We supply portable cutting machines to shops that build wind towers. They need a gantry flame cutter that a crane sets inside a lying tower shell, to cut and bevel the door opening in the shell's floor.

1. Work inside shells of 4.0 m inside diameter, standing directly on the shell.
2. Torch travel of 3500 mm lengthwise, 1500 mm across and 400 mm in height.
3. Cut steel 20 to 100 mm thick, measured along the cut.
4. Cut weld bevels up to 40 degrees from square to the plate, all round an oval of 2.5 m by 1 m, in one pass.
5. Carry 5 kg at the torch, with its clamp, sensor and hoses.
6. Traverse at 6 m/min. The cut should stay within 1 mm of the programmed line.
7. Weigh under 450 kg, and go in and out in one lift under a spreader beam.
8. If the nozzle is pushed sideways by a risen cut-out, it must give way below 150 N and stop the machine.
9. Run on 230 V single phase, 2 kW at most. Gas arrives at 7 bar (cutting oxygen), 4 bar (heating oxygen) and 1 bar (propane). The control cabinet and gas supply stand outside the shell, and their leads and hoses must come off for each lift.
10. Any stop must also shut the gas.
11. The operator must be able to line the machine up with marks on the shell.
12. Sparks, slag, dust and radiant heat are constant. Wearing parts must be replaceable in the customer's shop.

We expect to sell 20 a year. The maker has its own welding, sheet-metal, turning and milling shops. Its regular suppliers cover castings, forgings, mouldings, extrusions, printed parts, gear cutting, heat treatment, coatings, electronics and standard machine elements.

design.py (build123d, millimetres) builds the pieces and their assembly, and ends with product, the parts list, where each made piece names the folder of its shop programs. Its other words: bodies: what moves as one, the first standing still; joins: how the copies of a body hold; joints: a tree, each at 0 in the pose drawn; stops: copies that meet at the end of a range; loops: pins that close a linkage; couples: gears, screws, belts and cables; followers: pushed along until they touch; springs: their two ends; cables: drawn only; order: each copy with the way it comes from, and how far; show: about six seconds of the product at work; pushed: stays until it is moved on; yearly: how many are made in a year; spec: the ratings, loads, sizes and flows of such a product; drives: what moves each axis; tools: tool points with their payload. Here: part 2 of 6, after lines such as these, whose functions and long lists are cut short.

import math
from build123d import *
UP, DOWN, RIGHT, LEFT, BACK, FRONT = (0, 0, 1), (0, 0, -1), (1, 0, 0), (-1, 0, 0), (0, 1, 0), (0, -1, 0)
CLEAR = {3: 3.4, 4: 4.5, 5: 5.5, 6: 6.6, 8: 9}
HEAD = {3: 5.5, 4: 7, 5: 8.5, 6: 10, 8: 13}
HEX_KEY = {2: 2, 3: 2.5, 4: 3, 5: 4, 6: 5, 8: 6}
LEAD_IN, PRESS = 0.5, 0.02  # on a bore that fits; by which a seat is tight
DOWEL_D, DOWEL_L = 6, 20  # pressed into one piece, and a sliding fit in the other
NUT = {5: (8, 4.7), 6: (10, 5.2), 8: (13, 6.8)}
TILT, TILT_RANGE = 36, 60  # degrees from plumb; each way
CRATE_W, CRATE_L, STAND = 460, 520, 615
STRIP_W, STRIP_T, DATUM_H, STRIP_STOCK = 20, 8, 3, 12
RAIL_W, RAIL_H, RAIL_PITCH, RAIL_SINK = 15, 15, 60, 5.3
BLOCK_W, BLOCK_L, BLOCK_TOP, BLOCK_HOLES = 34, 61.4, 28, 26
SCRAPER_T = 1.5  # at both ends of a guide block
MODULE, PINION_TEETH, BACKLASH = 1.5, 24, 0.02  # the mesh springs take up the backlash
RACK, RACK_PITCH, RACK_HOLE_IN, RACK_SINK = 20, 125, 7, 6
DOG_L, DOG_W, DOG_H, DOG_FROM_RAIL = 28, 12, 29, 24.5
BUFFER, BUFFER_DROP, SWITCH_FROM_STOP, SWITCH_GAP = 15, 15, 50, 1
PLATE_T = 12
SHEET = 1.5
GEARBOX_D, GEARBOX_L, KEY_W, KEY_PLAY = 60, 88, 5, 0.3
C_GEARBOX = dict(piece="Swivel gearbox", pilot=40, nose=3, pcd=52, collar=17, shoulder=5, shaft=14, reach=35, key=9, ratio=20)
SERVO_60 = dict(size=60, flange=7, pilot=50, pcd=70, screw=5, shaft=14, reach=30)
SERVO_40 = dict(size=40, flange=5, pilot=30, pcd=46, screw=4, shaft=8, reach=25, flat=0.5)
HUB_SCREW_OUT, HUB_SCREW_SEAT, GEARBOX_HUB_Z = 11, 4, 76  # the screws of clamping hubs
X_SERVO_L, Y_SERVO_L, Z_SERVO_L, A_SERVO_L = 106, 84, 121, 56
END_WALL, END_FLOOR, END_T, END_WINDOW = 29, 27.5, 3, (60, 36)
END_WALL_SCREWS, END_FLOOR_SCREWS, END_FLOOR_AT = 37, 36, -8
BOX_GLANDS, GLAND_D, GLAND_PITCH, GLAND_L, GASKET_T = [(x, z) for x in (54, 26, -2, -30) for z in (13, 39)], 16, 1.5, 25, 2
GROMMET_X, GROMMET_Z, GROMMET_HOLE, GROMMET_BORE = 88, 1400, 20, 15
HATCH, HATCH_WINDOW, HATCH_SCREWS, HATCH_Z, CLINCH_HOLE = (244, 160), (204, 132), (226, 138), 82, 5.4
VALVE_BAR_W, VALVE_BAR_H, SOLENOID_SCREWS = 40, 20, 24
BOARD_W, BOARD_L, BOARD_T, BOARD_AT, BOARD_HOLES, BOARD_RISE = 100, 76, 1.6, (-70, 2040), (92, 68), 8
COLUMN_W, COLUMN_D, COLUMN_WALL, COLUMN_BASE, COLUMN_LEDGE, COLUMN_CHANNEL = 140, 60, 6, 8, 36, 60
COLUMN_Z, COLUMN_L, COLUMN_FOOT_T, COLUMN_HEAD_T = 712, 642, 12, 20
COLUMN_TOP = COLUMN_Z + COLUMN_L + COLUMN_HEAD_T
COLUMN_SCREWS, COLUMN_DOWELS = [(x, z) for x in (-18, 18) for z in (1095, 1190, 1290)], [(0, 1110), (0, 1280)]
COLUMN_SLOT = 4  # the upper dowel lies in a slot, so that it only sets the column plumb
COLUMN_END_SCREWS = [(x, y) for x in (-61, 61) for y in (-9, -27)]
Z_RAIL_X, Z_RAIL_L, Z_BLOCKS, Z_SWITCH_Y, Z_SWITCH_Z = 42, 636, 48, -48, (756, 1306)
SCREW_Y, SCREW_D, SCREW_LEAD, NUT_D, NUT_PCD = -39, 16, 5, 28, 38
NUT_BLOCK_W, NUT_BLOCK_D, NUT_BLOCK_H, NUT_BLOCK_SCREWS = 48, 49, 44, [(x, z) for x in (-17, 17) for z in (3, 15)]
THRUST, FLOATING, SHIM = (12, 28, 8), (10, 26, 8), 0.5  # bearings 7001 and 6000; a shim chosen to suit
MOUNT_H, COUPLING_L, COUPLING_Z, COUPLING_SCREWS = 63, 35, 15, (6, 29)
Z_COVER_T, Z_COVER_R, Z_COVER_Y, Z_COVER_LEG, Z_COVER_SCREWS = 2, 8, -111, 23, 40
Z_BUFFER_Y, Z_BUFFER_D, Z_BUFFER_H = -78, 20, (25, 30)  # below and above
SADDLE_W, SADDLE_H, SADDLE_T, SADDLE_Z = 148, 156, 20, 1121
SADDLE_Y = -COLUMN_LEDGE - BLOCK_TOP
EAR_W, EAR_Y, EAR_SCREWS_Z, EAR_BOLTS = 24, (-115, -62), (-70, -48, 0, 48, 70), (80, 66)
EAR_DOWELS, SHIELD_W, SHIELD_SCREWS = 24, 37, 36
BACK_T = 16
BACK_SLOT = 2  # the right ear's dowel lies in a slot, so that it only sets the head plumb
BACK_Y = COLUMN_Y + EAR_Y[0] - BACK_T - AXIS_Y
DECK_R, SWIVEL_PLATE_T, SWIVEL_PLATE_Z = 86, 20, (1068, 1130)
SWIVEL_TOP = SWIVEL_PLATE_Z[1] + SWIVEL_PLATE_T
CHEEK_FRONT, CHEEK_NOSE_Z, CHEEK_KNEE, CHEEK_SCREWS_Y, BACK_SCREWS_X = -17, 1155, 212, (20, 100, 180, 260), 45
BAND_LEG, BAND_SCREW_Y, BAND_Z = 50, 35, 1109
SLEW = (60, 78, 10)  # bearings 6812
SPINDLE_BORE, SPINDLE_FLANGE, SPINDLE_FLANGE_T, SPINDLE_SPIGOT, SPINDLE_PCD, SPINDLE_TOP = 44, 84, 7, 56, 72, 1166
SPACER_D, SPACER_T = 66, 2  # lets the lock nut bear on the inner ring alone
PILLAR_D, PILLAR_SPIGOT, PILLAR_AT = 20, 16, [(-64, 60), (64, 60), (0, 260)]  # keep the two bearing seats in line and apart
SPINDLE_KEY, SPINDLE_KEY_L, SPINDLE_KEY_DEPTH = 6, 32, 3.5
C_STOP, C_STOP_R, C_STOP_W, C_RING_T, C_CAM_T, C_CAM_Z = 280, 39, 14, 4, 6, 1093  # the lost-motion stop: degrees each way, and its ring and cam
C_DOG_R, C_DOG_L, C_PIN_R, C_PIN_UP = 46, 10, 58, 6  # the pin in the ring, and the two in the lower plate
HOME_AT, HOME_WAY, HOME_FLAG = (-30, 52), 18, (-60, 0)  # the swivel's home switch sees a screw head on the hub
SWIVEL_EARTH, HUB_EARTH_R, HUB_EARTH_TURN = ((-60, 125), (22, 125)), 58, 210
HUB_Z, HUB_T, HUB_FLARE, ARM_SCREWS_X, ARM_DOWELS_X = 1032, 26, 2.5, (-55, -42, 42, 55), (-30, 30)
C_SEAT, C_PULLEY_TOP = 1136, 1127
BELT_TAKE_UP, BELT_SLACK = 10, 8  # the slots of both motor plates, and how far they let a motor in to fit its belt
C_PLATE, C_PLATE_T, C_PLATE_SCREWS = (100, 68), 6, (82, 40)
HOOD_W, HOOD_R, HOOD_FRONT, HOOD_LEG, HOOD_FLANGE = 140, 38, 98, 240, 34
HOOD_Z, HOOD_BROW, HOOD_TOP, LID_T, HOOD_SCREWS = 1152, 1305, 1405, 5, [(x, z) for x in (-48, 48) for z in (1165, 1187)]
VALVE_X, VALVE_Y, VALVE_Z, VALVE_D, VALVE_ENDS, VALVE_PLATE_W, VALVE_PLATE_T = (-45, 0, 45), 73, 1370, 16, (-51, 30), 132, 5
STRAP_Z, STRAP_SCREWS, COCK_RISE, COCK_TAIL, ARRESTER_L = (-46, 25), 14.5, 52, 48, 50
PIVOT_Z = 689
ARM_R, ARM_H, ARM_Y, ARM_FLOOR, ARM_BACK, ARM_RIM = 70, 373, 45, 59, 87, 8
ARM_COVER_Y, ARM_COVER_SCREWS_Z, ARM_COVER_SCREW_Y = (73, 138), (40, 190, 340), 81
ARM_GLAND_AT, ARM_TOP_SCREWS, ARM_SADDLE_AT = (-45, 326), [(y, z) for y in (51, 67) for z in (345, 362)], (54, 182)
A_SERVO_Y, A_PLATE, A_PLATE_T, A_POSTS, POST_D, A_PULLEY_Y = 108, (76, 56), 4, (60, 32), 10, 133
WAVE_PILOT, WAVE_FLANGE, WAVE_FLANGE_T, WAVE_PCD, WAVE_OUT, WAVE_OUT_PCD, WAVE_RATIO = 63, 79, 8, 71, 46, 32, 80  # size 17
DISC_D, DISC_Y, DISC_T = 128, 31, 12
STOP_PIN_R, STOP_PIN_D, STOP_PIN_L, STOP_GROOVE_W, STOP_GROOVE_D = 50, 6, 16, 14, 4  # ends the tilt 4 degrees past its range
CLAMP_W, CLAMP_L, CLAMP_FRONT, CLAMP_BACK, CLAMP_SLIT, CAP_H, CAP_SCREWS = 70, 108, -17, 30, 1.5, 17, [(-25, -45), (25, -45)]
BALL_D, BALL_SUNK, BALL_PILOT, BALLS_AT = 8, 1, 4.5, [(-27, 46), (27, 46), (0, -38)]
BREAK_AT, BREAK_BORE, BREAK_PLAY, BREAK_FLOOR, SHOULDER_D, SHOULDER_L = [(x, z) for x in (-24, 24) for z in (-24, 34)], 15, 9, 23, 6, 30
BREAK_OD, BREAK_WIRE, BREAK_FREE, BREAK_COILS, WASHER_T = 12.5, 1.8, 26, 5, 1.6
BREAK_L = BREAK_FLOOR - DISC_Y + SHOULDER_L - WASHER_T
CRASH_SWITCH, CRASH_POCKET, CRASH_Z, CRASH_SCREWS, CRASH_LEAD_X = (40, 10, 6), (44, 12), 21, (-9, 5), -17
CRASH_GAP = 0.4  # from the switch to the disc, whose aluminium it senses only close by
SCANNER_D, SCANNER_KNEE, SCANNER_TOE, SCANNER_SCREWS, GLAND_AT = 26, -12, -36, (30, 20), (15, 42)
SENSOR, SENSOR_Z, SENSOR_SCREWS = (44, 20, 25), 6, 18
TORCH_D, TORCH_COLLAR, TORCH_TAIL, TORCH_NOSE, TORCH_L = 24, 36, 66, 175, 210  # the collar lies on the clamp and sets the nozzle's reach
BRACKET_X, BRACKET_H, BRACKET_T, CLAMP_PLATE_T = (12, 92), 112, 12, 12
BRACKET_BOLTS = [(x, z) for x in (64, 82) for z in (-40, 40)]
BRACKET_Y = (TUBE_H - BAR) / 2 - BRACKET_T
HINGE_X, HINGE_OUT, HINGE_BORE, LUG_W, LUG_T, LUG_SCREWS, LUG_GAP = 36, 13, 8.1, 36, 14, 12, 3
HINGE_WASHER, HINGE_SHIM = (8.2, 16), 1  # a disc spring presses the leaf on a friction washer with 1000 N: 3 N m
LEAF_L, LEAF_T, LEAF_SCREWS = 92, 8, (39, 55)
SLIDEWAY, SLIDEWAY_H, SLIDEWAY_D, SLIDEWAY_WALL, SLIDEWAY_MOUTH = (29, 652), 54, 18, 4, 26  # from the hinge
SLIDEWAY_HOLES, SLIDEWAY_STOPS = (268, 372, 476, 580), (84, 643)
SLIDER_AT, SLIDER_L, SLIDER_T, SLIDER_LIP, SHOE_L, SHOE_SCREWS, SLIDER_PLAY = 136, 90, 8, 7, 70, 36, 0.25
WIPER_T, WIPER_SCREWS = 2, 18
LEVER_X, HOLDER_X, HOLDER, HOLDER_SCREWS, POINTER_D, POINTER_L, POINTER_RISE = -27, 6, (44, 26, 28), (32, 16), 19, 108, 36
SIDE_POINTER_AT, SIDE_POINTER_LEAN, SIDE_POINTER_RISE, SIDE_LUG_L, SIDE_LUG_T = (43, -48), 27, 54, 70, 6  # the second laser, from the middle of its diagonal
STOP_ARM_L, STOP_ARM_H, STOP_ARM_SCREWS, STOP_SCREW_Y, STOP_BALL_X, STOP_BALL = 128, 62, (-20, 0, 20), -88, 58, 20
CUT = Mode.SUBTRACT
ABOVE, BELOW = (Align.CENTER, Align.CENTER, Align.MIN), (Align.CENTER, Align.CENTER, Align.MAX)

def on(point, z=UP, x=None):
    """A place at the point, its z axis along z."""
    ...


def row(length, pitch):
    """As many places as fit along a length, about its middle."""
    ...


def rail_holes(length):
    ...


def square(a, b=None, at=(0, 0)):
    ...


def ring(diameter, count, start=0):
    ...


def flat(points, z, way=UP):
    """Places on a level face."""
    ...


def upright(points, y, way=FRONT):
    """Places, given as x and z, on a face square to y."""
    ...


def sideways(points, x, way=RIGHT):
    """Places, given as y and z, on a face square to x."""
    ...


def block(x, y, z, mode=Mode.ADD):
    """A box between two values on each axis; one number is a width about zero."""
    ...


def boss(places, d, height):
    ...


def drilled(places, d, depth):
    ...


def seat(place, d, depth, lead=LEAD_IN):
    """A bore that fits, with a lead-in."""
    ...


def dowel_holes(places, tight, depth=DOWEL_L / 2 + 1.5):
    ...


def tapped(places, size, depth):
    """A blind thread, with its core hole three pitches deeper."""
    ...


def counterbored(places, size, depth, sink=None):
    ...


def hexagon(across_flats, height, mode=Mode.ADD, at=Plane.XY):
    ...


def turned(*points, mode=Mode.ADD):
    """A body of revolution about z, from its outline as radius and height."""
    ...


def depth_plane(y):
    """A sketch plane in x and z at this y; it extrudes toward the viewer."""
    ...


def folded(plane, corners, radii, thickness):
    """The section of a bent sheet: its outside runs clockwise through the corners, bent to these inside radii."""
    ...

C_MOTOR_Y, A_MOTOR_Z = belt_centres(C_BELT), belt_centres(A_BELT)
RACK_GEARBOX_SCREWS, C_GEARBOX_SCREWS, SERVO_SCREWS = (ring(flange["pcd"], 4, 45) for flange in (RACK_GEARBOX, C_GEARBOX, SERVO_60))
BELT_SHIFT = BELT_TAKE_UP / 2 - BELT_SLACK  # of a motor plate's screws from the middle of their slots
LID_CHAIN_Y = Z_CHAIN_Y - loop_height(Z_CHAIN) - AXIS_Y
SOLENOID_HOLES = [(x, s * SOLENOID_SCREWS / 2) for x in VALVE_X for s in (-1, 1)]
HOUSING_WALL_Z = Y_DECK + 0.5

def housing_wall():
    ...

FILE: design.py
def make_housing_front_wall():
    with BuildPart() as wall:
        add(housing_wall())
        drilled(flat([(s * GROMMET_X, GROMMET_Z - HOUSING_WALL_Z) for s in (-1, 1)], SHEET), GROMMET_HOLE, SHEET)
    return wall.part


def make_valve_bar():
    with BuildPart() as bar:
        block(VALVE_X[-1] - VALVE_X[0] + 30, VALVE_BAR_W, (0, VALVE_BAR_H))
        drilled(flat(SOLENOID_HOLES, VALVE_BAR_H), CLEAR[4], VALVE_BAR_H)
    return bar.part


def make_valve_board():
    with BuildPart() as board:
        block(BOARD_W, BOARD_L, (0, BOARD_T))
        drilled(flat(square(*BOARD_HOLES), BOARD_T), 3.2, BOARD_T)
    return board.part


# ---------------------------------------------------------------- lift
def column_section(ledge=COLUMN_LEDGE):
    """A linear module profile, as it is sold by the metre."""
    half, channel_half, lip = COLUMN_W / 2, COLUMN_CHANNEL / 2, COLUMN_W / 2 - COLUMN_WALL
    side = [(half, 0), (half, -COLUMN_D), (lip, -COLUMN_D), (lip, -ledge), (channel_half, -ledge), (channel_half, -COLUMN_BASE)]
    voids = [[(s * x, y) for x, y in ((36, -6), (53, -6), (53, -28), (36, -28))] for s in (-1, 1)]
    return [(-x, y) for x, y in side] + side[::-1], voids


def make_lift_column():
    outline, voids = column_section()
    with BuildPart() as column:
        with BuildSketch():
            Polygon(*outline, align=None)
            for void in voids:
                Polygon(*void, align=None, mode=CUT)
        extrude(amount=COLUMN_L)
        drilled(upright([(s * Z_RAIL_X, COLUMN_L / 2 + z) for s in (-1, 1) for z in rail_holes(Z_RAIL_L)], -COLUMN_LEDGE), 4, 9)
        drilled(upright([(x, z - COLUMN_Z) for x, z in COLUMN_SCREWS], -COLUMN_BASE), CLEAR[6], COLUMN_BASE)
        lower, upper = [(x, z - COLUMN_Z) for x, z in COLUMN_DOWELS]
        dowel_holes(upright([lower], -COLUMN_BASE), False, COLUMN_BASE)
        with BuildSketch(Plane.XZ):
            with Locations(upper):
                SlotCenterToCenter(COLUMN_SLOT, DOWEL_D + PRESS, rotation=90)
        extrude(amount=COLUMN_BASE, mode=CUT)
        drilled(sideways([(Z_SWITCH_Y, z - COLUMN_Z) for z in Z_SWITCH_Z], -COLUMN_W / 2, LEFT), 8, COLUMN_WALL)
        tapped(flat(COLUMN_END_SCREWS, 0, DOWN) + flat(COLUMN_END_SCREWS, COLUMN_L), 5, 15)
    return column.part


def column_end(thickness):
    with BuildPart() as plate:
        block(COLUMN_W - 2 * Z_COVER_T - 0.4, (Z_COVER_Y, 0), (0, thickness))
        fillet(plate.edges().filter_by(Axis.Z).group_by(Axis.Y)[0], Z_COVER_R)
        drilled(flat(COLUMN_END_SCREWS, thickness), CLEAR[5], thickness)
        tapped(upright([(s * Z_COVER_SCREWS, thickness / 2) for s in (-1, 1)], Z_COVER_Y), 4, 10)
        drilled([on((0, Z_BUFFER_Y, thickness))], 6, thickness)
    return plate.part


def make_column_foot():
    with BuildPart() as foot:
        add(column_end(COLUMN_FOOT_T))
        seat(on((0, SCREW_Y, COLUMN_FOOT_T)), FLOATING[1] - PRESS, FLOATING[2])
        drilled([on((0, SCREW_Y, COLUMN_FOOT_T))], FLOATING[1] - 4, COLUMN_FOOT_T)
    return foot.part


def make_column_head():
    top = on((0, SCREW_Y, COLUMN_HEAD_T))
    with BuildPart() as head:
        add(column_end(COLUMN_HEAD_T))
        seat(top, THRUST[1], 2 * THRUST[2] + SHIM)
        drilled([top], THRUST[1] - 4, COLUMN_HEAD_T)
        counterbored(flat([(x, SCREW_Y + y) for x, y in SERVO_SCREWS], 0, DOWN), 5, COLUMN_HEAD_T)
    return head.part


def make_motor_mount():
    top = [on((0, 0, MOUNT_H))]
    with BuildPart() as mount:
        block(SERVO_60["size"], SERVO_60["size"], (0, MOUNT_H))
        chamfer(mount.edges().filter_by(Axis.Z), 2)
        seat(top[0], SERVO_60["pilot"] + 0.05, 4)
        drilled(top, 40, MOUNT_H - 8)
        drilled(top, THRUST[1] - 4, MOUNT_H)
        tapped(flat(SERVO_SCREWS, MOUNT_H) + flat(SERVO_SCREWS, 0, DOWN), 5, 13)
        drilled(sideways([(HUB_SCREW_OUT, COUPLING_Z + z) for z in COUPLING_SCREWS], -SERVO_60["size"] / 2, LEFT), 7, 19)  # the key's ways to the coupling
    return mount.part


Z_COVER_SCREWS_Z = (COLUMN_Z - COLUMN_FOOT_T / 2, COLUMN_TOP - COLUMN_HEAD_T / 2)


def make_column_cover():
    half, front, bottom = COLUMN_W / 2, Z_COVER_Y - Z_COVER_T, COLUMN_Z - COLUMN_FOOT_T
    corners = [(half, front + Z_COVER_LEG), (half, front), (-half, front), (-half, front + Z_COVER_LEG)]
    with BuildPart() as cover:
        extrude(folded(Plane.XY, corners, [Z_COVER_R] * 2, Z_COVER_T), amount=COLUMN_TOP - bottom, dir=UP)
        drilled(upright([(s * Z_COVER_SCREWS, z - bottom) for s in (-1, 1) for z in Z_COVER_SCREWS_Z], front), CLEAR[4], Z_COVER_T)
    return cover.part


Z_BLOCK_AT = square(2 * Z_RAIL_X, 2 * Z_BLOCKS)
Z_BLOCK_HOLES = [p for at in Z_BLOCK_AT for p in square(BLOCK_HOLES, at=at)]
EAR_SCREW_Y = SADDLE_Y - SADDLE_T / 2


def make_saddle():
    """About the middle of its back."""
    with BuildPart() as saddle:
        block(SADDLE_W, (-SADDLE_T, 0), SADDLE_H)
        counterbored(upright(Z_BLOCK_HOLES, -SADDLE_T), 4, SADDLE_T, 8)
        counterbored(upright(NUT_BLOCK_SCREWS, -SADDLE_T), 5, SADDLE_T)
        for s, way in ((1, RIGHT), (-1, LEFT)):
            tapped(sideways([(-SADDLE_T / 2, z) for z in EAR_SCREWS_Z], s * SADDLE_W / 2, way), 5, 13)
            dowel_holes(sideways([(-SADDLE_T / 2, z) for z in (-EAR_DOWELS, EAR_DOWELS)], s * SADDLE_W / 2, way), True)
    return saddle.part


def make_nut_block():
    front = SADDLE_Y - SCREW_Y
    with BuildPart() as holder:
        block(NUT_BLOCK_W, (front, front + NUT_BLOCK_D), NUT_BLOCK_H)
        seat(on((0, 0, -NUT_BLOCK_H / 2), DOWN), NUT_D + 0.1, NUT_BLOCK_H)
        tapped(flat(ring(NUT_PCD, 4, 45), -NUT_BLOCK_H / 2, DOWN), 5, 12)
        tapped(upright(NUT_BLOCK_SCREWS, front), 5, 12)
    return holder.part


def make_saddle_ear():
    """About its face on the saddle."""
    with BuildPart() as ear:
        block((0, EAR_W), EAR_Y, SADDLE_H)
        counterbored(sideways([(EAR_SCREW_Y, z) for z in EAR_SCREWS_Z], EAR_W), 5, EAR_W)
        tapped(upright([(EAR_BOLTS[0] - SADDLE_W / 2, s * EAR_BOLTS[1]) for s in (-1, 1)], EAR_Y[0]), 6, 16)
        dowel_holes(sideways([(EAR_SCREW_Y, z) for z in (-EAR_DOWELS, EAR_DOWELS)], 0, LEFT), False)
        dowel_holes(upright([(EAR_W / 2, 0)], EAR_Y[0]), True)
        tapped(upright([(EAR_W / 2, s * SHIELD_SCREWS) for s in (-1, 1)], EAR_Y[1], BACK), 4, 10)
    return ear.part


def make_spark_shield():
    with BuildPart() as shield:
        with BuildSketch(depth_plane(SHEET)):
            RectangleRounded(SHIELD_W, SADDLE_H, 2, align=(Align.MIN, Align.CENTER))
            with Locations(*[(EAR_W / 2, s * SHIELD_SCREWS) for s in (-1, 1)]):
                Circle(CLEAR[4] / 2, mode=CUT)
        extrude(amount=SHEET)
    return shield.part


# ---------------------------------------------------------------- swivel
SWIVEL_ROWS = [z + SWIVEL_PLATE_T / 2 for z in SWIVEL_PLATE_Z]
BACK_SCREWS = [(s * BACK_SCREWS_X, z) for s in (-1, 1) for z in SWIVEL_ROWS]
C_PLATE_HOLES = square(*C_PLATE_SCREWS, at=(0, C_MOTOR_Y + BELT_SHIFT))
PLATE_GAP = SWIVEL_PLATE_Z[1] - SWIVEL_PLATE_Z[0] - SWIVEL_PLATE_T
# The cam turns freely up to the ring's pin, and then takes the ring round to one of the pins in the lower plate
C_RING_SWING = C_STOP - 180 + math.degrees(math.asin((C_STOP_W + STOP_PIN_D) / 2 / C_DOG_R))
C_PIN_TURN = C_RING_SWING + math.degrees(math.asin((C_STOP_W + STOP_PIN_D) / 2 / C_PIN_R))
C_PINS = [ring(2 * C_PIN_R, 1, s * C_PIN_TURN - 90)[0] for s in (-1, 1)]
HUB_EARTH = Rot(0, 0, HUB_EARTH_TURN) * on((HUB_EARTH_R, 0, 0), DOWN, LEFT)


def make_head_back_plate():
    """About the middle of its front."""
    with BuildPart() as plate:
        block(SADDLE_W + 2 * EAR_W, (0, BACK_T), SADDLE_H)
        drilled(upright(square(2 * EAR_BOLTS[0], 2 * EAR_BOLTS[1]), 0), CLEAR[6], BACK_T)
        counterbored(upright([(x, z - SADDLE_Z) for x, z in BACK_SCREWS], BACK_T, BACK), 6, BACK_T)
        drilled(upright([(x, z - SADDLE_Z) for x, z in HOOD_SCREWS], 0), 5, BACK_T)
        left, right = [(s * (SADDLE_W + EAR_W) / 2, 0) for s in (-1, 1)]
        dowel_holes(upright([left], 0), False, BACK_T)
        with BuildSketch(depth_plane(BACK_T)):
            with Locations(right):
                SlotCenterToCenter(BACK_SLOT, DOWEL_D + PRESS)
        extrude(amount=BACK_T, mode=CUT)
    return plate.part


def swivel_plate():
    with BuildPart() as plate:
        with BuildSketch():
            Circle(DECK_R)
            Rectangle(2 * DECK_R, BACK_Y, align=(Align.CENTER, Align.MIN))
        extrude(amount=SWIVEL_PLATE_T)
        Hole(SLEW[1] / 2 - 3)
        drilled(flat(PILLAR_AT, SWIVEL_PLATE_T), PILLAR_SPIGOT, SWIVEL_PLATE_T)
        for s, way in ((1, RIGHT), (-1, LEFT)):
            tapped(sideways([(y, SWIVEL_PLATE_T / 2) for y in CHEEK_SCREWS_Y], s * DECK_R, way), 5, 15)
        tapped(upright([(s * BACK_SCREWS_X, SWIVEL_PLATE_T / 2) for s in (-1, 1)], BACK_Y, BACK), 6, 18)
    return plate.part


def make_lower_swivel_plate():
    with BuildPart() as plate:
        add(swivel_plate())
        seat(on((0, 0, 0), DOWN), SLEW[1] - PRESS, SLEW[2])
        dowel_holes(flat(C_PINS, SWIVEL_PLATE_T), True, SWIVEL_PLATE_T)
        drilled(flat([HOME_AT], SWIVEL_PLATE_T), 8, SWIVEL_PLATE_T)
    return plate.part


def make_upper_swivel_plate():
    with BuildPart() as plate:
        add(swivel_plate())
        seat(on((0, 0, SWIVEL_PLATE_T)), SLEW[1] - PRESS, SLEW[2])
        with BuildSketch(Plane.XY.offset(C_SEAT - SWIVEL_PLATE_Z[1])):  # the motor plate slides here to tighten the belt
            with Locations((0, C_MOTOR_Y + BELT_SHIFT)):
                RectangleRounded(C_PLATE[0] + 2, C_PLATE[1] + BELT_TAKE_UP + 2, 8.5)
        extrude(amount=SWIVEL_PLATE_T, mode=CUT)
        with BuildSketch():
            with Locations((0, C_MOTOR_Y + BELT_SHIFT)):
                SlotCenterToCenter(BELT_TAKE_UP, GEARBOX_D + 2, rotation=90)
        extrude(amount=SWIVEL_PLATE_T, mode=CUT)
        drilled(flat(C_PLATE_HOLES, 0, DOWN), 5, SWIVEL_PLATE_T)
        drilled(flat([HOME_AT], SWIVEL_PLATE_T), HOME_WAY, SWIVEL_PLATE_T)
        drilled(flat(SWIVEL_EARTH, SWIVEL_PLATE_T), 6, SWIVEL_PLATE_T)
    return plate.part


def make_swivel_motor_plate():
    with BuildPart() as plate:
        with BuildSketch():
            RectangleRounded(*C_PLATE, 8.5)
            Circle(C_GEARBOX["pilot"] / 2 + 0.2, mode=CUT)
            with Locations(*square(*C_PLATE_SCREWS)):
                SlotCenterToCenter(BELT_TAKE_UP, CLEAR[5], rotation=90, mode=CUT)
        extrude(amount=C_PLATE_T)
        drilled(flat(C_GEARBOX_SCREWS, C_PLATE_T), CLEAR[5], C_PLATE_T)
    return plate.part


def make_bearing_spacer():
    with BuildPart() as spacer:
        Cylinder(SPACER_D / 2, SPACER_T, align=ABOVE)
        Hole(SLEW[0] / 2 + 0.2)
    return spacer.part


def pillar_end():
    """Radius, and distance from the end."""
    spigot, reach = (PILLAR_SPIGOT - PRESS) / 2, SWIVEL_PLATE_T - 0.5
    return [(spigot - 1, 0), (spigot, 1), (spigot, reach), (PILLAR_D / 2, reach)]


def make_swivel_pillar():
    """About its middle."""
    lower = [(r, z - pillar_end()[-1][1] - PLATE_GAP / 2) for r, z in [(0, 0), *pillar_end()]]
    with BuildPart() as pillar:
        turned(*lower, *[(r, -z) for r, z in lower[::-1]])
    return pillar.part


def inner_sleeve(length):
    """With cam and pulley, the two sleeves fill the way between the inner rings; the upper one is faced to suit, for a light preload."""
    with BuildPart() as sleeve:
        Cylinder(SPACER_D / 2, length, align=ABOVE)
        Hole(SLEW[0] / 2 + 0.05)
    return sleeve.part


def make_lower_inner_sleeve():
    return inner_sleeve(C_CAM_Z - SWIVEL_PLATE_Z[0] - SLEW[2])


def make_upper_inner_sleeve():
    return inner_sleeve(SWIVEL_TOP - SLEW[2] - C_PULLEY_TOP)


def lugged_ring(bore, reach, thickness):
    """Its lug points along y."""
    with BuildPart() as part:
        with BuildSketch():
            Circle(C_STOP_R)
            Rectangle(C_STOP_W, reach, align=(Align.CENTER, Align.MIN))
            fillet(vertices().filter_by(lambda v: v.Y > C_STOP_R / 2), 1)
            Circle(bore / 2, mode=CUT)
        extrude(amount=thickness)
    return part.part


def make_stop_ring():
    with BuildPart() as loose:
        add(lugged_ring(SPACER_D + 0.5, C_PIN_R + 4, C_RING_T))
        dowel_holes(flat([(0, C_DOG_R)], C_RING_T), True, C_RING_T)
    return loose.part


SPINDLE_KEY_TOP = SLEW[0] / 2 + SPINDLE_KEY - SPINDLE_KEY_DEPTH


def make_stop_cam():
    with BuildPart() as cam:
        add(lugged_ring(SLEW[0] + 0.3, C_DOG_R + 4, C_CAM_T))
        block((0, SPINDLE_KEY_TOP + KEY_PLAY), SPINDLE_KEY + 0.2, (0, C_CAM_T), CUT)
    return cam.part


def make_right_cheek():
    """About the lower edge of its inner face, beside the swivel axis."""
    low, top = SWIVEL_PLATE_Z[0], SADDLE_Z + SADDLE_H / 2
    with BuildPart() as cheek:
        with BuildSketch(Plane.YZ):
            Polygon((CHEEK_FRONT, 0), (BACK_Y, 0), (BACK_Y, top - low), (CHEEK_KNEE, top - low), (CHEEK_FRONT, CHEEK_NOSE_Z - low), align=None)
        extrude(amount=PLATE_T)
        counterbored(sideways([(y, z - low) for y in CHEEK_SCREWS_Y for z in SWIVEL_ROWS], PLATE_T), 5, PLATE_T)
        counterbored(sideways([(BAND_SCREW_Y, BAND_Z - low)], PLATE_T), 4, PLATE_T)
    return cheek.part


def make_left_cheek():
    with BuildPart() as cheek:
        add(mirror(make_right_cheek(), Plane.YZ, mode=Mode.PRIVATE))
    return cheek.part


def horseshoe(plane, radius, leg):
    """The section of a strip that is rolled to a half circle between two straight legs."""
    with BuildSketch(plane) as section:
        for r, mode in ((radius, Mode.ADD), (radius - SHEET, CUT)):
            with BuildLine():
                Polyline((-r, 0), (-r, leg), (r, leg), (r, 0))
                ThreePointArc((r, 0), (0, -r), (-r, 0))
            make_face(mode=mode)
    return section.sketch


def make_guard_band():
    with BuildPart() as band:
        extrude(horseshoe(Plane.XY, DECK_R, BAND_LEG), amount=(PLATE_GAP - 0.6) / 2, both=True)
        drilled([on((DECK_R, BAND_SCREW_Y, 0), RIGHT)], CLINCH_HOLE, 2 * DECK_R)
    return band.part


def spindle_outline():
    """Radius and height, from the flange's face on the hub."""
    journal, top, shoulder = (SLEW[0] - 0.01) / 2, SPINDLE_TOP - HUB_Z - HUB_T, SWIVEL_PLATE_Z[0] - HUB_Z - HUB_T
    relief, bore, spigot, flange = SWIVEL_TOP - HUB_Z - HUB_T + 1, SPINDLE_BORE / 2, (SPINDLE_SPIGOT - 0.04) / 2, SPINDLE_FLANGE / 2
    return [(bore + 1.5, -4), (spigot - 0.5, -4), (spigot, -3.5), (spigot, 0), (flange, 0), (flange, SPINDLE_FLANGE_T), (journal + 2.5, SPINDLE_FLANGE_T),
            (journal + 2.5, shoulder), (journal, shoulder), (journal, relief), (journal - 1.5, relief), (journal - 1.5, relief + 4), (journal, relief + 4),
            (journal, top - 1.5), (journal - 1.5, top), (bore + 1.5, top), (bore, top - 1.5), (bore, -2.5)]


KEYWAY_Z, KEYWAY_L = (C_CAM_Z + C_PULLEY_TOP) / 2 - HUB_Z - HUB_T, SPINDLE_KEY_L + SPINDLE_KEY + 1


def make_spindle():
    with BuildPart() as spindle:
        turned(*spindle_outline())
        drilled(flat(ring(SPINDLE_PCD, 6), 0, DOWN), 5, SPINDLE_FLANGE_T)
        with BuildSketch(Plane.YZ.offset(SLEW[0] / 2)):
            with Locations((0, KEYWAY_Z)):
                SlotOverall(KEYWAY_L, SPINDLE_KEY, rotation=90)
        extrude(amount=-SPINDLE_KEY_DEPTH, mode=CUT)
    return spindle.part


def make_swivel_hub():
    with BuildPart() as hub:
        with BuildSketch():
            with BuildLine():
                Polyline((-ARM_R, 0), (-ARM_R, ARM_Y), (ARM_R, ARM_Y), (ARM_R, 0))
                ThreePointArc((ARM_R, 0), (0, -ARM_R), (-ARM_R, 0))
            make_face()
        extrude(amount=HUB_T)
        seat(on((0, 0, 0), DOWN), SPINDLE_BORE + 6, HUB_T, HUB_FLARE)  # flared for the hoses
        seat(on((0, 0, HUB_T)), SPINDLE_SPIGOT, 5)
        counterbored(flat(ring(SPINDLE_PCD, 6), 0, DOWN), 5, HUB_T, 7)
        tapped(upright([(x, HUB_T / 2) for x in ARM_SCREWS_X], ARM_Y, BACK), 6, 14)
        dowel_holes(upright([(x, HUB_T / 2) for x in ARM_DOWELS_X], ARM_Y, BACK), True)
        tapped(flat([HOME_FLAG], HUB_T), 5, 14)
        tapped([HUB_EARTH], 6, 11)
    return hub.part


def make_hood():
    """About the swivel axis at its lower edge."""
    half, tip = HOOD_W / 2, HOOD_W / 2 - HOOD_FLANGE
    corners = [(tip, BACK_Y), (half, BACK_Y), (half, HOOD_FRONT), (-half, HOOD_FRONT), (-half, BACK_Y), (-tip, BACK_Y)]
    with BuildPart() as hood:
        extrude(folded(Plane.XY, corners, [2, HOOD_R, HOOD_R, 2], SHEET), amount=HOOD_TOP - HOOD_Z, dir=UP)
        block(HOOD_W, (HOOD_FRONT, HOOD_LEG), (0, HOOD_BROW - HOOD_Z), CUT)
        drilled(upright([(x, z - HOOD_Z) for x, z in HOOD_SCREWS], BACK_Y, BACK), CLEAR[5], SHEET)
    return hood.part


def make_hood_lid():
    with BuildPart() as lid:
        with BuildSketch():
            with Locations((0, HOOD_FRONT)):
                Rectangle(HOOD_W, BACK_Y - HOOD_FRONT, align=(Align.CENTER, Align.MIN))
            fillet(vertices().group_by(Axis.Y)[0], HOOD_R + SHEET)
            fillet(vertices().group_by(Axis.Y)[-1], 2 + SHEET)
            with Locations((0, LID_CHAIN_Y)):
                RectangleRounded(*END_WINDOW, 6, mode=CUT)
        extrude(amount=LID_T)
        drilled(flat([(s * END_WALL_SCREWS, LID_CHAIN_Y) for s in (-1, 1)], LID_T), 5, LID_T)
    return lid.part


VALVE_HOLES = [(x + s * STRAP_SCREWS, z) for x in VALVE_X for z in STRAP_Z for s in (-1, 1)]


def make_valve_plate():
    """About its front, level with the handwheels."""
    with BuildPart() as plate:
        with BuildSketch(depth_plane(VALVE_PLATE_T)):
            with Locations((0, HOOD_BROW - VALVE_Z)):
                RectangleRounded(VALVE_PLATE_W, HOOD_TOP + LID_T - HOOD_BROW, 3, align=(Align.CENTER, Align.MIN))
        extrude(amount=VALVE_PLATE_T)
        drilled(upright(VALVE_HOLES, 0), 4, VALVE_PLATE_T)
    return plate.part


# ---------------------------------------------------------------- tilt arm and torch holder
A_POST_AT = square(*A_POSTS, at=(0, A_MOTOR_Z + BELT_SHIFT))
ARM_SCREW_Z = HUB_Z + HUB_T / 2 - PIVOT_Z


def arm_outline(radius, top):
    with BuildSketch() as outline:
        Circle(radius)
        Rectangle(2 * radius, top, align=(Align.CENTER, Align.MIN))
    return outline.sketch


def make_tilt_arm():
    with BuildPart() as arm:
        extrude(depth_plane(ARM_BACK) * arm_outline(ARM_R, ARM_H), amount=ARM_BACK - ARM_Y)
        with BuildSketch(depth_plane(ARM_BACK)):  # the hollow for motor, belt and reducer
            add(arm_outline(ARM_R - ARM_RIM, ARM_H - 6))
            fillet(vertices().group_by(Axis.Y)[-1], 8.5)
        extrude(amount=ARM_BACK - ARM_FLOOR, mode=CUT)
        with BuildSketch(depth_plane(ARM_FLOOR)):
            with Locations((0, A_MOTOR_Z)):
                RectangleRounded(SERVO_40["size"] + 8, SERVO_40["size"] + 22, 8.5)
        extrude(amount=ARM_FLOOR - A_SERVO_Y + A_SERVO_L + 1, mode=CUT)
        with BuildSketch(depth_plane(ARM_Y + STOP_GROOVE_D)):  # the stop pin's groove
            SlotArc(Edge.make_circle(STOP_PIN_R, start_angle=270 - TILT_RANGE, end_angle=270 + TILT_RANGE), STOP_GROOVE_W)
        extrude(amount=STOP_GROOVE_D, mode=CUT)
        floor = ARM_FLOOR - ARM_Y
        seat(on((0, ARM_FLOOR, 0), BACK), WAVE_PILOT + 0.05, floor)
        drilled(upright([ARM_GLAND_AT], ARM_FLOOR, BACK), GLAND_D, floor)
        drilled(upright([(x, ARM_SCREW_Z) for x in ARM_SCREWS_X], ARM_FLOOR, BACK), CLEAR[6], floor)
        dowel_holes(upright([(x, ARM_SCREW_Z) for x in ARM_DOWELS_X], ARM_Y), False, floor)
        tapped(upright(ring(WAVE_PCD, 6) + A_POST_AT, ARM_FLOOR, BACK), 4, 9.5)
        for s, way in ((1, RIGHT), (-1, LEFT)):
            drilled(sideways([(ARM_COVER_SCREW_Y, z) for z in ARM_COVER_SCREWS_Z], s * ARM_R, way), 4, ARM_RIM)
            tapped(sideways(ARM_TOP_SCREWS, s * ARM_R, way), 3, 5)
        tapped(sideways([ARM_SADDLE_AT], ARM_R), 4, 9)
    return arm.part


ARM_COVER_R = ARM_R + 0.2 + SHEET


def make_arm_cover():
    with BuildPart() as cover:
        extrude(horseshoe(depth_plane(ARM_COVER_Y[1] - SHEET), ARM_COVER_R, ARM_H), amount=ARM_COVER_Y[1] - ARM_COVER_Y[0] - SHEET, dir=FRONT)
        drilled(sideways([(ARM_COVER_SCREW_Y, z) for z in ARM_COVER_SCREWS_Z], ARM_COVER_R), CLEAR[4], 2 * ARM_COVER_R)
    return cover.part


def make_arm_cover_back():
    back, half = ARM_COVER_Y[1], ARM_R
    with BuildPart() as plate:
        extrude(depth_plane(back) * arm_outline(ARM_COVER_R, ARM_H - 8), amount=SHEET)
        lid = folded(Plane.YZ, [(ARM_BACK + 0.5, ARM_H), (back, ARM_H), (back, ARM_H - 10)], [SHEET], SHEET)
        extrude(lid, amount=half, both=True)
    return plate.part


def make_tilt_motor_plate():
    with BuildPart() as plate:
        with BuildSketch(depth_plane(A_PLATE_T)):
            RectangleRounded(*A_PLATE, 4)
            Circle(SERVO_40["pilot"] / 2 + 0.15, mode=CUT)
            with Locations(*square(*A_POSTS)):
                SlotCenterToCenter(BELT_TAKE_UP, CLEAR[4], rotation=90, mode=CUT)
        extrude(amount=A_PLATE_T)
        drilled(upright(ring(SERVO_40["pcd"], 4, 45), 0), 4, A_PLATE_T)
    return plate.part


def make_motor_post():
    with BuildPart() as pillar:
        Cylinder(POST_D / 2, A_SERVO_Y - ARM_FLOOR, align=ABOVE)
        Hole(CLEAR[4] / 2)
    return pillar.part


def make_tilt_disc():
    """About its face under the clamp; z points into the arm."""
    with BuildPart() as disc:
        Cylinder(DISC_D / 2, DISC_T + 1, align=ABOVE)
        chamfer(disc.edges().filter_by(GeomType.CIRCLE).sort_by(Axis.Z)[0], 1)
        drilled([on((0, 0, DISC_T + 1))], WAVE_OUT + 0.05, 1)  # pilot of the reducer's output
        counterbored(flat(ring(WAVE_OUT_PCD, 6), 0, DOWN), 5, DISC_T)
        drilled(flat([(x, -z) for x, z in BREAK_AT], 0, DOWN), 5, DISC_T + 1)
        drilled(flat([(x, -z) for x, z in BALLS_AT], 0, DOWN), BALL_D - PRESS, BALL_SUNK + BALL_D / 2)
        drilled(flat([(0, STOP_PIN_R)], DISC_T + 1), STOP_PIN_D - PRESS, DISC_T + 1)
    return disc.part


CAP_TOP, CRASH_FLOOR = CAP_H - CLAMP_L / 2, DISC_Y - CRASH_GAP - CRASH_SWITCH[2]


def make_torch_clamp():
    cone = BALL_D / math.sqrt(2) - (DISC_Y + BALL_SUNK - CLAMP_BACK)  # the radius of a ball's seat at its mouth
    with BuildPart() as clamp:
        block(CLAMP_W, (CLAMP_FRONT, CLAMP_BACK), CLAMP_L)
        seat(on((0, 0, CLAMP_L / 2)), TORCH_D + 0.05, CLAMP_L)
        block(CLAMP_W, (CLAMP_FRONT, CLAMP_SLIT / 2), (-CLAMP_L / 2, CAP_TOP), CUT)
        tapped(upright(CAP_SCREWS, CLAMP_SLIT / 2), 5, 15)
        tapped(upright([(s * SCANNER_SCREWS[0], SCANNER_SCREWS[1]) for s in (-1, 1)], CLAMP_FRONT), 4, 11)
        tapped(upright([(s * SENSOR_SCREWS, SENSOR_Z) for s in (-1, 1)], CLAMP_FRONT), 3, 7)
        drilled(upright(BREAK_AT, CLAMP_FRONT), BREAK_BORE, BREAK_FLOOR - CLAMP_FRONT)  # the breakaway
        drilled(upright(BREAK_AT, CLAMP_FRONT), BREAK_PLAY, CLAMP_BACK - CLAMP_FRONT)
        for place in upright(BALLS_AT, CLAMP_BACK, BACK):
            seat(place, BALL_PILOT, 4, cone - BALL_PILOT / 2)
        with BuildSketch(depth_plane(CLAMP_BACK)):
            with Locations((0, CRASH_Z)):
                RectangleRounded(*CRASH_POCKET, 4.5)
        extrude(amount=CLAMP_BACK - CRASH_FLOOR, mode=CUT)
        tapped(upright([(x, CRASH_Z) for x in CRASH_SCREWS], CRASH_FLOOR, BACK), 3, 6.5)
        drilled(upright([(CRASH_LEAD_X, CRASH_Z)], CRASH_FLOOR, BACK), CLEAR[4], CRASH_FLOOR - CLAMP_FRONT)
    return clamp.part


def make_torch_cap():
    """Pinches the barrel, below the scanner."""
    with BuildPart() as cap:
        block(CLAMP_W, (CLAMP_FRONT, -CLAMP_SLIT / 2), (-CLAMP_L / 2, CAP_TOP - 0.5))
        Cylinder(TORCH_D / 2, CLAMP_L, mode=CUT)
        counterbored(upright(CAP_SCREWS, CLAMP_FRONT), 5, -CLAMP_FRONT)
    return cap.part


def make_breakaway_spring():
    with BuildPart() as spring:
        Cylinder(BREAK_OD / 2, BREAK_L, align=ABOVE)
        Hole(BREAK_OD / 2 - BREAK_WIRE)
    return spring.part


def make_scanner_housing():
    """About its face on the clamp."""
    top = CLAMP_L / 2
    with BuildPart() as housing:
        with BuildSketch(Plane.YZ):
            Polygon((0, top), (-SCANNER_D, top), (-SCANNER_D, SCANNER_KNEE), (-3, SCANNER_TOE), (0, SCANNER_TOE), align=None)
        extrude(amount=CLAMP_W / 2, both=True)
        with BuildSketch(Plane.XZ):
            with Locations((0, 20)):
                RectangleRounded(SENSOR[0] + 6, 60, 4.5)
        extrude(amount=SCANNER_D - 2.5, mode=CUT)
        block(10, (-16, 0), (SCANNER_TOE, 0), CUT)  # the beam's way out
        drilled(upright([(s * SCANNER_SCREWS[0], SCANNER_SCREWS[1]) for s in (-1, 1)], -SCANNER_D), CLEAR[4], SCANNER_D)
        drilled(upright([GLAND_AT], -SCANNER_D), 8, 3)
    return housing.part


# ---------------------------------------------------------------- pointer; the swinging pieces are built about the hinge
LUG_Z = (SLIDEWAY_H + LUG_T) / 2 + LUG_GAP
LUG_HOLES = [(HINGE_X + i * LUG_SCREWS, j * LUG_Z) for i in (-1, 1) for j in (-1, 1)]


def make_pointer_bracket():
    with BuildPart() as plate:
        block(BRACKET_X, (0, BRACKET_T), BRACKET_H)
        drilled(upright(BRACKET_BOLTS, 0), CLEAR[6], BRACKET_T)
        drilled(upright(LUG_HOLES, 0), 4, BRACKET_T)
        tapped(sideways([(BRACKET_T / 2, z) for z in STOP_ARM_SCREWS], BRACKET_X[0], LEFT), 6, 16)
    return plate.part

def make_pointer_clamp_plate():
    with BuildPart() as plate:
        with BuildSketch(depth_plane(CLAMP_PLATE_T)):
            with Locations(((BRACKET_BOLTS[0][0] + BRACKET_BOLTS[-1][0]) / 2, 0)):
                RectangleRounded(38, BRACKET_H, 2)
        extrude(amount=CLAMP_PLATE_T)
        drilled(upright(BRACKET_BOLTS, 0), 6, CLAMP_PLATE_T)
    return plate.part


def make_hinge_lug():
    with BuildPart() as lug:
        block(LUG_W, (-9, HINGE_OUT), LUG_T)
        fillet(lug.edges().filter_by(Axis.Z).group_by(Axis.Y)[0], 2)
        Hole(HINGE_BORE / 2)
        drilled(upright([(s * LUG_SCREWS, 0) for s in (-1, 1)], -9), CLEAR[4], HINGE_OUT + 9)
    return lug.part


def make_hinge_leaf():
    with BuildPart() as leaf:
        with BuildSketch():
            Circle(LEAF_T)
            Rectangle(LEAF_L, LEAF_T, align=(Align.MIN, Align.MIN))
            fillet(vertices().sort_by_distance((LEAF_T, 0, 0))[0], 6.5)
        extrude(amount=SLIDEWAY_H / 2, both=True)
        Hole(HINGE_BORE / 2)
        drilled(upright([(x, 0) for x in LEAF_SCREWS], 0), 4, LEAF_T)
        drilled(upright([(SLIDEWAY_STOPS[0], 0)], 0), 4, LEAF_T)
    return leaf.part


def slideway_section():
    """As y and z: a stock C rail that opens toward the viewer."""
    half, wall, mouth, deep = SLIDEWAY_H / 2, SLIDEWAY_WALL, SLIDEWAY_MOUTH / 2, SLIDEWAY_D
    side = [(0, half), (-deep, half), (-deep, mouth), (wall - deep, mouth), (wall - deep, half - wall), (-wall, half - wall)]
    return side + [(y, -z) for y, z in side[::-1]]


def make_pointer_rail():
    with BuildPart() as rail:
        with BuildSketch(Plane.YZ.offset(SLIDEWAY[0])):
            Polygon(*slideway_section(), align=None)
        extrude(amount=SLIDEWAY[1] - SLIDEWAY[0])
        drilled(upright([(x, 0) for x in (*LEAF_SCREWS, SLIDEWAY_STOPS[0], *SLIDEWAY_HOLES)], -SLIDEWAY_WALL), CLEAR[4], SLIDEWAY_WALL)
        drilled(upright([(SLIDEWAY_STOPS[1], 0)], -SLIDEWAY_WALL), 4, SLIDEWAY_WALL)
    return rail.part


SLIDER_Y = -SLIDEWAY_D - SLIDER_PLAY
SHOE_HOLES = [(s * SHOE_SCREWS / 2 - 12, 0) for s in (-1, 1)]
HOLDER_HOLES = square(*HOLDER_SCREWS, at=(HOLDER_X, 0))
WIPER_HOLES = [(SLIDER_Y - SLIDER_T / 2, s * WIPER_SCREWS) for s in (-1, 1)]


def make_pointer_shoe():
    lip = SLIDEWAY_WALL - SLIDEWAY_D + SLIDER_PLAY
    with BuildPart() as shoe:
        block(SHOE_L, (lip, -SLIDEWAY_WALL - SLIDER_PLAY), SLIDEWAY_H - 2 * SLIDEWAY_WALL - 2)
        block(SHOE_L, (SLIDER_Y, lip), SLIDEWAY_MOUTH - 2 * SLIDER_PLAY)
        drilled(upright(SHOE_HOLES, SLIDER_Y), 4, SLIDEWAY_D)
    return shoe.part


def make_pointer_slider():
    half = SLIDEWAY_H / 2
    with BuildPart() as slider:
        block(SLIDER_L, (SLIDER_Y - SLIDER_T, SLIDER_Y), (-half, half + SLIDER_LIP))
        block(SLIDER_L, (SLIDER_Y, -3), (half + 0.5, half + SLIDER_LIP))
        drilled([on((LEVER_X, -10, half + SLIDER_LIP))], 5, SLIDER_LIP)
        counterbored(upright(SHOE_HOLES, SLIDER_Y - SLIDER_T), 4, SLIDER_T)
        drilled(upright(HOLDER_HOLES, SLIDER_Y - SLIDER_T), 3, SLIDER_T)
        tapped(sideways(WIPER_HOLES, SLIDER_L / 2), 3, 7.5)
    return slider.part


def make_slider_wiper():
    """About the slider's end."""
    half = SLIDEWAY_H / 2
    with BuildPart() as wiper:
        block((0, WIPER_T), (SLIDER_Y - SLIDER_T, SLIDER_Y), (-half, half + SLIDER_LIP))
        block((0, WIPER_T), (SLIDER_Y, -3), (half + SLIDER_PLAY, half + SLIDER_LIP))
        drilled(sideways(WIPER_HOLES, WIPER_T), CLEAR[3], WIPER_T)
    return wiper.part


def make_pointer_holder():
    with BuildPart() as holder:
        Box(*HOLDER)
        seat(on((0, 0, HOLDER[2] / 2)), POINTER_D + 0.1, HOLDER[2])
        drilled(upright(square(*HOLDER_SCREWS), -HOLDER[1] / 2), CLEAR[3], HOLDER[1])
        drilled([on((HOLDER[0] / 2, 0, 0), RIGHT)], 5, HOLDER[0] / 2)
    return holder.part


def make_pointer_lug():
    """About the middle of the holder on it; its tail lies on a diagonal."""
    with BuildPart() as lug:
        with BuildSketch(depth_plane(SIDE_LUG_T)):
            with Locations(((HOLDER[0] - SIDE_LUG_L) / 2, 0)):
                RectangleRounded(SIDE_LUG_L, HOLDER[2], 2)
        extrude(amount=SIDE_LUG_T)
        drilled(upright(square(*HOLDER_SCREWS), 0), 3, SIDE_LUG_T)
    return lug.part


STOP_ROD_HOLE = sideways([(STOP_SCREW_Y - BRACKET_Y - BRACKET_T, 0)], 0)


def make_stop_arm():
    """About the rear edge of its face on the bracket."""
    with BuildPart() as arm:
        block((-PLATE_T, 0), (-STOP_ARM_L, 0), STOP_ARM_H)
        drilled(sideways([(-BRACKET_T / 2, z) for z in STOP_ARM_SCREWS], 0), CLEAR[6], PLATE_T)
        drilled(STOP_ROD_HOLE, 8, PLATE_T)
    return arm.part


# ---------------------------------------------------------------- bought parts, to their catalogue sizes
def make_cap_screw(d, length):
    with BuildPart() as screw:
        r, head = d / 2, HEAD[d] / 2
        turned((0, -length), (r - 0.4, -length), (r, 0.4 - length), (r, 0), (head, 0), (head, 0.9 * d), (head - 0.1 * d, d), (0, d))
        hexagon(HEX_KEY[d], -0.55 * d, CUT, Plane.XY.offset(d))
    return screw.part


def make_button_screw(d, length):
    with BuildPart() as screw:
        r, head, high = d / 2, 0.95 * d, 0.55 * d
        turned((0, -length), (r - 0.4, -length), (r, 0.4 - length), (r, 0), (head, 0), (head, 0.15 * high), (0.8 * head, 0.6 * high), (0.45 * head, high), (0, high))
        hexagon(HEX_KEY[d - 1], -0.6 * high, CUT, Plane.XY.offset(high))
    return screw.part


def make_hexagon_screw(d, length):
    with BuildPart() as screw:
        turned((0, -length), (d / 2 - 0.4, -length), (d / 2, 0.4 - length), (d / 2, 0), (0, 0))
        hexagon(NUT[d][0], round(0.66 * d, 1))
    return screw.part


def make_set_screw(d, length):
    with BuildPart() as screw:
        turned((0, -length), (d / 2 - 0.5, -length), (d / 2, 0.5 - length), (d / 2, 0), (0, 0))
        hexagon(d / 2, -0.4 * length, CUT)
    return screw.part


def make_shoulder_screw():
    """About the end of its shoulder, to ISO 7379."""
    with BuildPart() as screw:
        r, top = SHOULDER_D / 2, SHOULDER_L + 4.5
        turned((0, -9.5), (2, -9.5), (2.5, -9), (2.5, -2.4), (1.9, -2.4), (1.9, 0), (r, 0), (r, SHOULDER_L), (5, SHOULDER_L), (5, top - 0.4), (4.6, top), (0, top))
        hexagon(3, -2.4, CUT, Plane.XY.offset(top))
    return screw.part


def make_ball():
    with BuildPart() as ball:
        Sphere(BALL_D / 2)
    return ball.part


def make_spindle_key():
    """About the spindle's axis."""
    with BuildPart() as key:
        block((SPINDLE_KEY_TOP - SPINDLE_KEY, SPINDLE_KEY_TOP), SPINDLE_KEY, SPINDLE_KEY_L)
        chamfer(key.edges().filter_by(Axis.Z), 0.3)
    return key.part


def make_disc_spring():
    """As it is squeezed, from 1.25 high."""
    (bore, outside), high = HINGE_WASHER, LUG_GAP - 2 * HINGE_SHIM
    with BuildPart() as disc:
        turned((outside / 2, 0), (outside / 2, 0.9), (bore / 2, high), (bore / 2, high - 0.9))
    return disc.part


def make_nut(d, across_flats=None, height=None):
    with BuildPart() as nut:
        hexagon(across_flats or NUT[d][0], height or NUT[d][1])
        Hole(d / 2)
    return nut.part


def make_dowel(d, length):
    with BuildPart() as pin:
        Cylinder(d / 2, length, align=ABOVE)
        chamfer(pin.edges().filter_by(GeomType.CIRCLE), d / 10)
    return pin.part


def make_sleeve(bore, outside, length):
    with BuildPart() as sleeve:
        Cylinder(outside / 2, length, align=ABOVE)
        Hole(bore / 2)
    return sleeve.part


def make_bearing_ring(size, outer):
    bore, outside, width = size
    split = bore + (outside - bore) * 0.36
    return make_sleeve(split + 0.2, outside, width) if outer else make_sleeve(bore, split, width)


def make_lock_nut(d, outside, height, face):
    with BuildPart() as nut:
        turned((d / 2, 0), (face / 2, 0), (face / 2, 1), (outside / 2, 1), (outside / 2, height), (d / 2, height))
        with PolarLocations(outside / 2, 4):
            Box(outside / 12, outside / 10 + 1, 2 * height, mode=CUT)
    return nut.part


def make_crate():
    with BuildPart() as crate:
        block(CRATE_W - 2, CRATE_L - 2, (90, STAND))
        block(CRATE_W, CRATE_L, (STAND - 1, STAND), CUT)
        block(CRATE_W - 56, CRATE_L - 56, (STAND - 1, STAND))
        block(CRATE_W - 16, CRATE_L - 16, (97, STAND - 7), CUT)
        for x in (-CRATE_W / 2 + 1, CRATE_W / 2 - 61):  # skids
            block((x, x + 60), CRATE_L - 2, (0, 90))
    return crate.part


def make_crate_edging():
    with BuildPart() as edging:
        block(CRATE_W, CRATE_L, (90, STAND))
        block(CRATE_W - 2, CRATE_L - 2, (90, STAND - 1), CUT)
        block(CRATE_W - 56, CRATE_L - 56, (90, STAND), CUT)
        block(CRATE_W, CRATE_L - 56, (118, STAND - 28), CUT)
        block(CRATE_W - 56, CRATE_L, (118, STAND - 28), CUT)
    return edging.part


def rail_section(play):
    w, waist, h = RAIL_W / 2 + play, RAIL_W / 2 - 2 + play, RAIL_H
    side = [(w, 0), (w, 0.45 * h), (waist, 0.58 * h), (waist, 0.68 * h), (w, 0.8 * h), (w, h - 0.75 + play), (w - 0.75, h + play)]
    with BuildSketch(Plane.YZ) as section:
        Polygon(*side, *[(-y, z) for y, z in side[::-1]], align=None)
    return section.sketch


def make_profile_rail(length):
    with BuildPart() as rail:
        extrude(rail_section(0), amount=length / 2, both=True)
        holes = flat([(x, 0) for x in rail_holes(length)], RAIL_H)
        drilled(holes, CLEAR[4], RAIL_H)
        drilled(holes, 7.5, RAIL_SINK)
    return rail.part


def make_guide_block():
    with BuildPart() as carriage:
        block(39.4, BLOCK_W, (4.3, BLOCK_TOP))
        block(BLOCK_L, BLOCK_W - 1, (4.3, BLOCK_TOP - 1.2))  # end caps with their wipers
        block(BLOCK_L + 2 * SCRAPER_T, BLOCK_W - 4, (4.3, BLOCK_TOP - 2))  # steel scrapers, too narrow to trip a lift switch
        extrude(rail_section(0.05), amount=BLOCK_L, both=True, mode=CUT)
        drilled(flat(square(BLOCK_HOLES), BLOCK_TOP), 4, 6)
    return carriage.part


def make_rack(length):
    """Along x, its back on y = 0 and its teeth toward +y, with a gap between two teeth at x = 0."""
    pitch, slope, line = math.pi * MODULE, math.tan(math.radians(20)), RACK - MODULE
    count = int(length / 2 / pitch)
    gap = [(-pitch / 4 - MODULE * slope, RACK), (-pitch / 4 + 1.25 * MODULE * slope, line - 1.25 * MODULE)]
    gap += [(-x, y) for x, y in gap[::-1]]
    teeth = [(k * pitch + x, y) for k in range(1 - count, count) for x, y in gap]
    with BuildPart() as rack:
        extrude(Face(Wire.make_polygon([(-length / 2, 0), (length / 2, 0), (length / 2, RACK), *teeth[::-1], (-length / 2, RACK)])), amount=RACK)
        with Locations(*[(x, RACK_HOLE_IN, RACK) for x in row(length, RACK_PITCH)]):
            CounterBoreHole(CLEAR[5] / 2, 4.75, RACK_SINK, RACK)
    return rack.part


def make_buffer(d, height, stud):
    with BuildPart() as buffer:
        turned((0, -10), (stud / 2, -10), (stud / 2, 0), (d / 2, 0), (d / 2, height - 1), (d / 2 - 1, height), (0, height))
    return buffer.part


SWITCH_TAIL = 26
SWITCH_REACH = PLATE_T + BLOCK_TOP + STRIP_T - DOG_H - SWITCH_GAP  # to a dog
Z_SWITCH_REACH = (COLUMN_W - BLOCK_W) / 2 - Z_RAIL_X - SWITCH_GAP  # to the steel body of a guide block
HOME_REACH = SWIVEL_PLATE_Z[0] + SWIVEL_PLATE_T - HUB_Z - HUB_T - 5 - SWITCH_GAP  # to the head of an M5 screw


def make_limit_switch(reach):
    """An M8 barrel with its lock nut on z = 0."""
    with BuildPart() as switch:
        turned((0, -reach), (4, -reach), (4, SWITCH_TAIL - 4), (2.5, SWITCH_TAIL), (0, SWITCH_TAIL))
        hexagon(12, 4)
    return switch.part


def make_crash_switch():
    """About its back; it senses the disc at its right end."""
    with BuildPart() as switch:
        with BuildSketch():
            RectangleRounded(*CRASH_SWITCH[:2], 3)
        extrude(amount=CRASH_SWITCH[2])
        holes = flat([(x, 0) for x in CRASH_SCREWS], CRASH_SWITCH[2])
        drilled(holes, CLEAR[3], CRASH_SWITCH[2])
        drilled(holes, 6, 3)
    return switch.part


def make_servo_case(frame, length):
    """About its flange; the shaft points to -z and the plug to +x."""
    size, notch = frame["size"], frame["pcd"] / 2 * math.sqrt(0.5) - HEAD[frame["screw"]] / 2 - 0.5
    with BuildPart() as case:
        block(size, size, (0, length))
        chamfer(case.edges().filter_by(Axis.Z), size / 20)
        for x, y in square(2):
            block((x * notch, x * size), (y * notch, y * size), (frame["flange"], length), CUT)
        boss([on((0, 0, 0), DOWN)], frame["pilot"], size / 20)
        block((size / 2, size * 0.72), size / 3, (length * 0.75 - size / 6, length * 0.75 + size / 6))  # keyed plug for power, brake and encoder
        drilled(flat(ring(frame["pcd"], 4, 45), frame["flange"]), CLEAR[frame["screw"]], frame["flange"])
        drilled([on((0, 0, -size / 20), DOWN)], frame["shaft"] + 0.06, length * 0.7)
    return case.part


def make_servo_shaft(frame, length):
    with BuildPart() as shaft:
        r, reach, top = frame["shaft"] / 2, frame["reach"], length * 0.7 - frame["size"] / 20 - 0.05
        turned((0, -reach), (r - 0.5, -reach), (r, 0.5 - reach), (r, top), (0, top))
        if "flat" in frame:  # for a set screw
            block((r - frame["flat"], r), 2 * r, (-reach, -5), CUT)
    return shaft.part


def hub_screw(z):
    return on((-HUB_SCREW_SEAT, HUB_SCREW_OUT, z), LEFT)


def clamping_hub(z, size):
    """The slit of a hub, and the hole of the screw across it."""
    block(1, (0, 20), (z - 6, z + 7), CUT)
    drilled([hub_screw(z) * Pos(0, 0, 12)], HEAD[size] + 0.5, 12)
    drilled([hub_screw(z)], CLEAR[size], HUB_SCREW_SEAT)
    drilled([hub_screw(z)], size, 20)


def make_gearbox_case(box):
    with BuildPart() as case:
        Cylinder(GEARBOX_D / 2, GEARBOX_L, align=ABOVE)
        block(GEARBOX_D, GEARBOX_D, (GEARBOX_L - 28, GEARBOX_L))
        if box["pcd"] > GEARBOX_D:  # a square output flange
            with BuildSketch():
                RectangleRounded(GEARBOX_D, GEARBOX_D, 7)
            extrude(amount=16)
        boss([on((0, 0, 0), DOWN)], box["pilot"], box["nose"])
        drilled([on((0, 0, GEARBOX_L))], SERVO_60["pilot"] + 0.05, 4)
        drilled([on((0, 0, GEARBOX_L))], 40, 24)
        drilled([on((0, 0, GEARBOX_L))], 30.06, GEARBOX_L - 2)
        drilled([hub_screw(GEARBOX_HUB_Z) * Pos(0, 0, GEARBOX_D / 2)], 8, GEARBOX_D / 2)  # the key's way to the clamping hub
        Hole(box["collar"] / 2 + 0.03)
        drilled(flat(ring(box["pcd"], 4, 45), 0, DOWN) + flat(SERVO_SCREWS, GEARBOX_L), 5, 12)
    return case.part


def make_gearbox_output(box):
    with BuildPart() as output:
        r, collar, end, shoulder = box["shaft"] / 2, box["collar"] / 2, -box["reach"], -box["shoulder"]
        turned((0, end), (r - 0.5, end), (r, end + 0.5), (r, shoulder), (collar, shoulder), (collar, 2.05), (15, 2.05), (15, 48), (0, 48))
        block((0, box["key"]), KEY_W, (end + 2, shoulder - 3))  # its parallel key
    return output.part


def make_gearbox_input():
    with BuildPart() as hub:
        turned((0, 48.5), (15, 48.5), (15, GEARBOX_L - 5), (0, GEARBOX_L - 5))
        drilled([on((0, 0, GEARBOX_L))], SERVO_60["shaft"], SERVO_60["reach"] + 1)
        clamping_hub(GEARBOX_HUB_Z, 4)
    return hub.part


def make_wave_case():
    """About its flange on the arm's floor; z points to the input."""
    with BuildPart() as case:
        nose, rear = ARM_Y - ARM_FLOOR, A_SERVO_Y - ARM_FLOOR
        turned((WAVE_OUT / 2 + 0.03, nose), (WAVE_PILOT / 2, nose), (WAVE_PILOT / 2, 0), (WAVE_FLANGE / 2, 0), (WAVE_FLANGE / 2, WAVE_FLANGE_T), (30, WAVE_FLANGE_T),
               (30, rear), (4.03, rear), (4.03, 38), (WAVE_OUT / 2 + 0.03, 38))
        drilled(flat(ring(WAVE_PCD, 6), WAVE_FLANGE_T), CLEAR[4], WAVE_FLANGE_T)
    return case.part


def make_wave_output():
    face = DISC_Y + DISC_T - ARM_FLOOR
    with BuildPart() as output:
        turned((0, face), (WAVE_OUT / 2, face), (WAVE_OUT / 2, 37.9), (20, 37.9), (20, 5), (0, 5))
        drilled(flat(ring(WAVE_OUT_PCD, 6), face, DOWN), 5, 12)
    return output.part


def make_wave_input():
    with BuildPart() as generator:
        end = A_PULLEY_Y - ARM_FLOOR
        turned((0, 22), (19.8, 22), (19.8, 37.9), (4, 37.9), (4, end), (0, end))
        block(8, (-4, SERVO_40["flat"] - 4), (end - 20, end), CUT)  # a flat for the set screw
    return generator.part


def pitch_radius(belt, wheel):
    return belt[wheel] * belt["pitch"] / math.tau
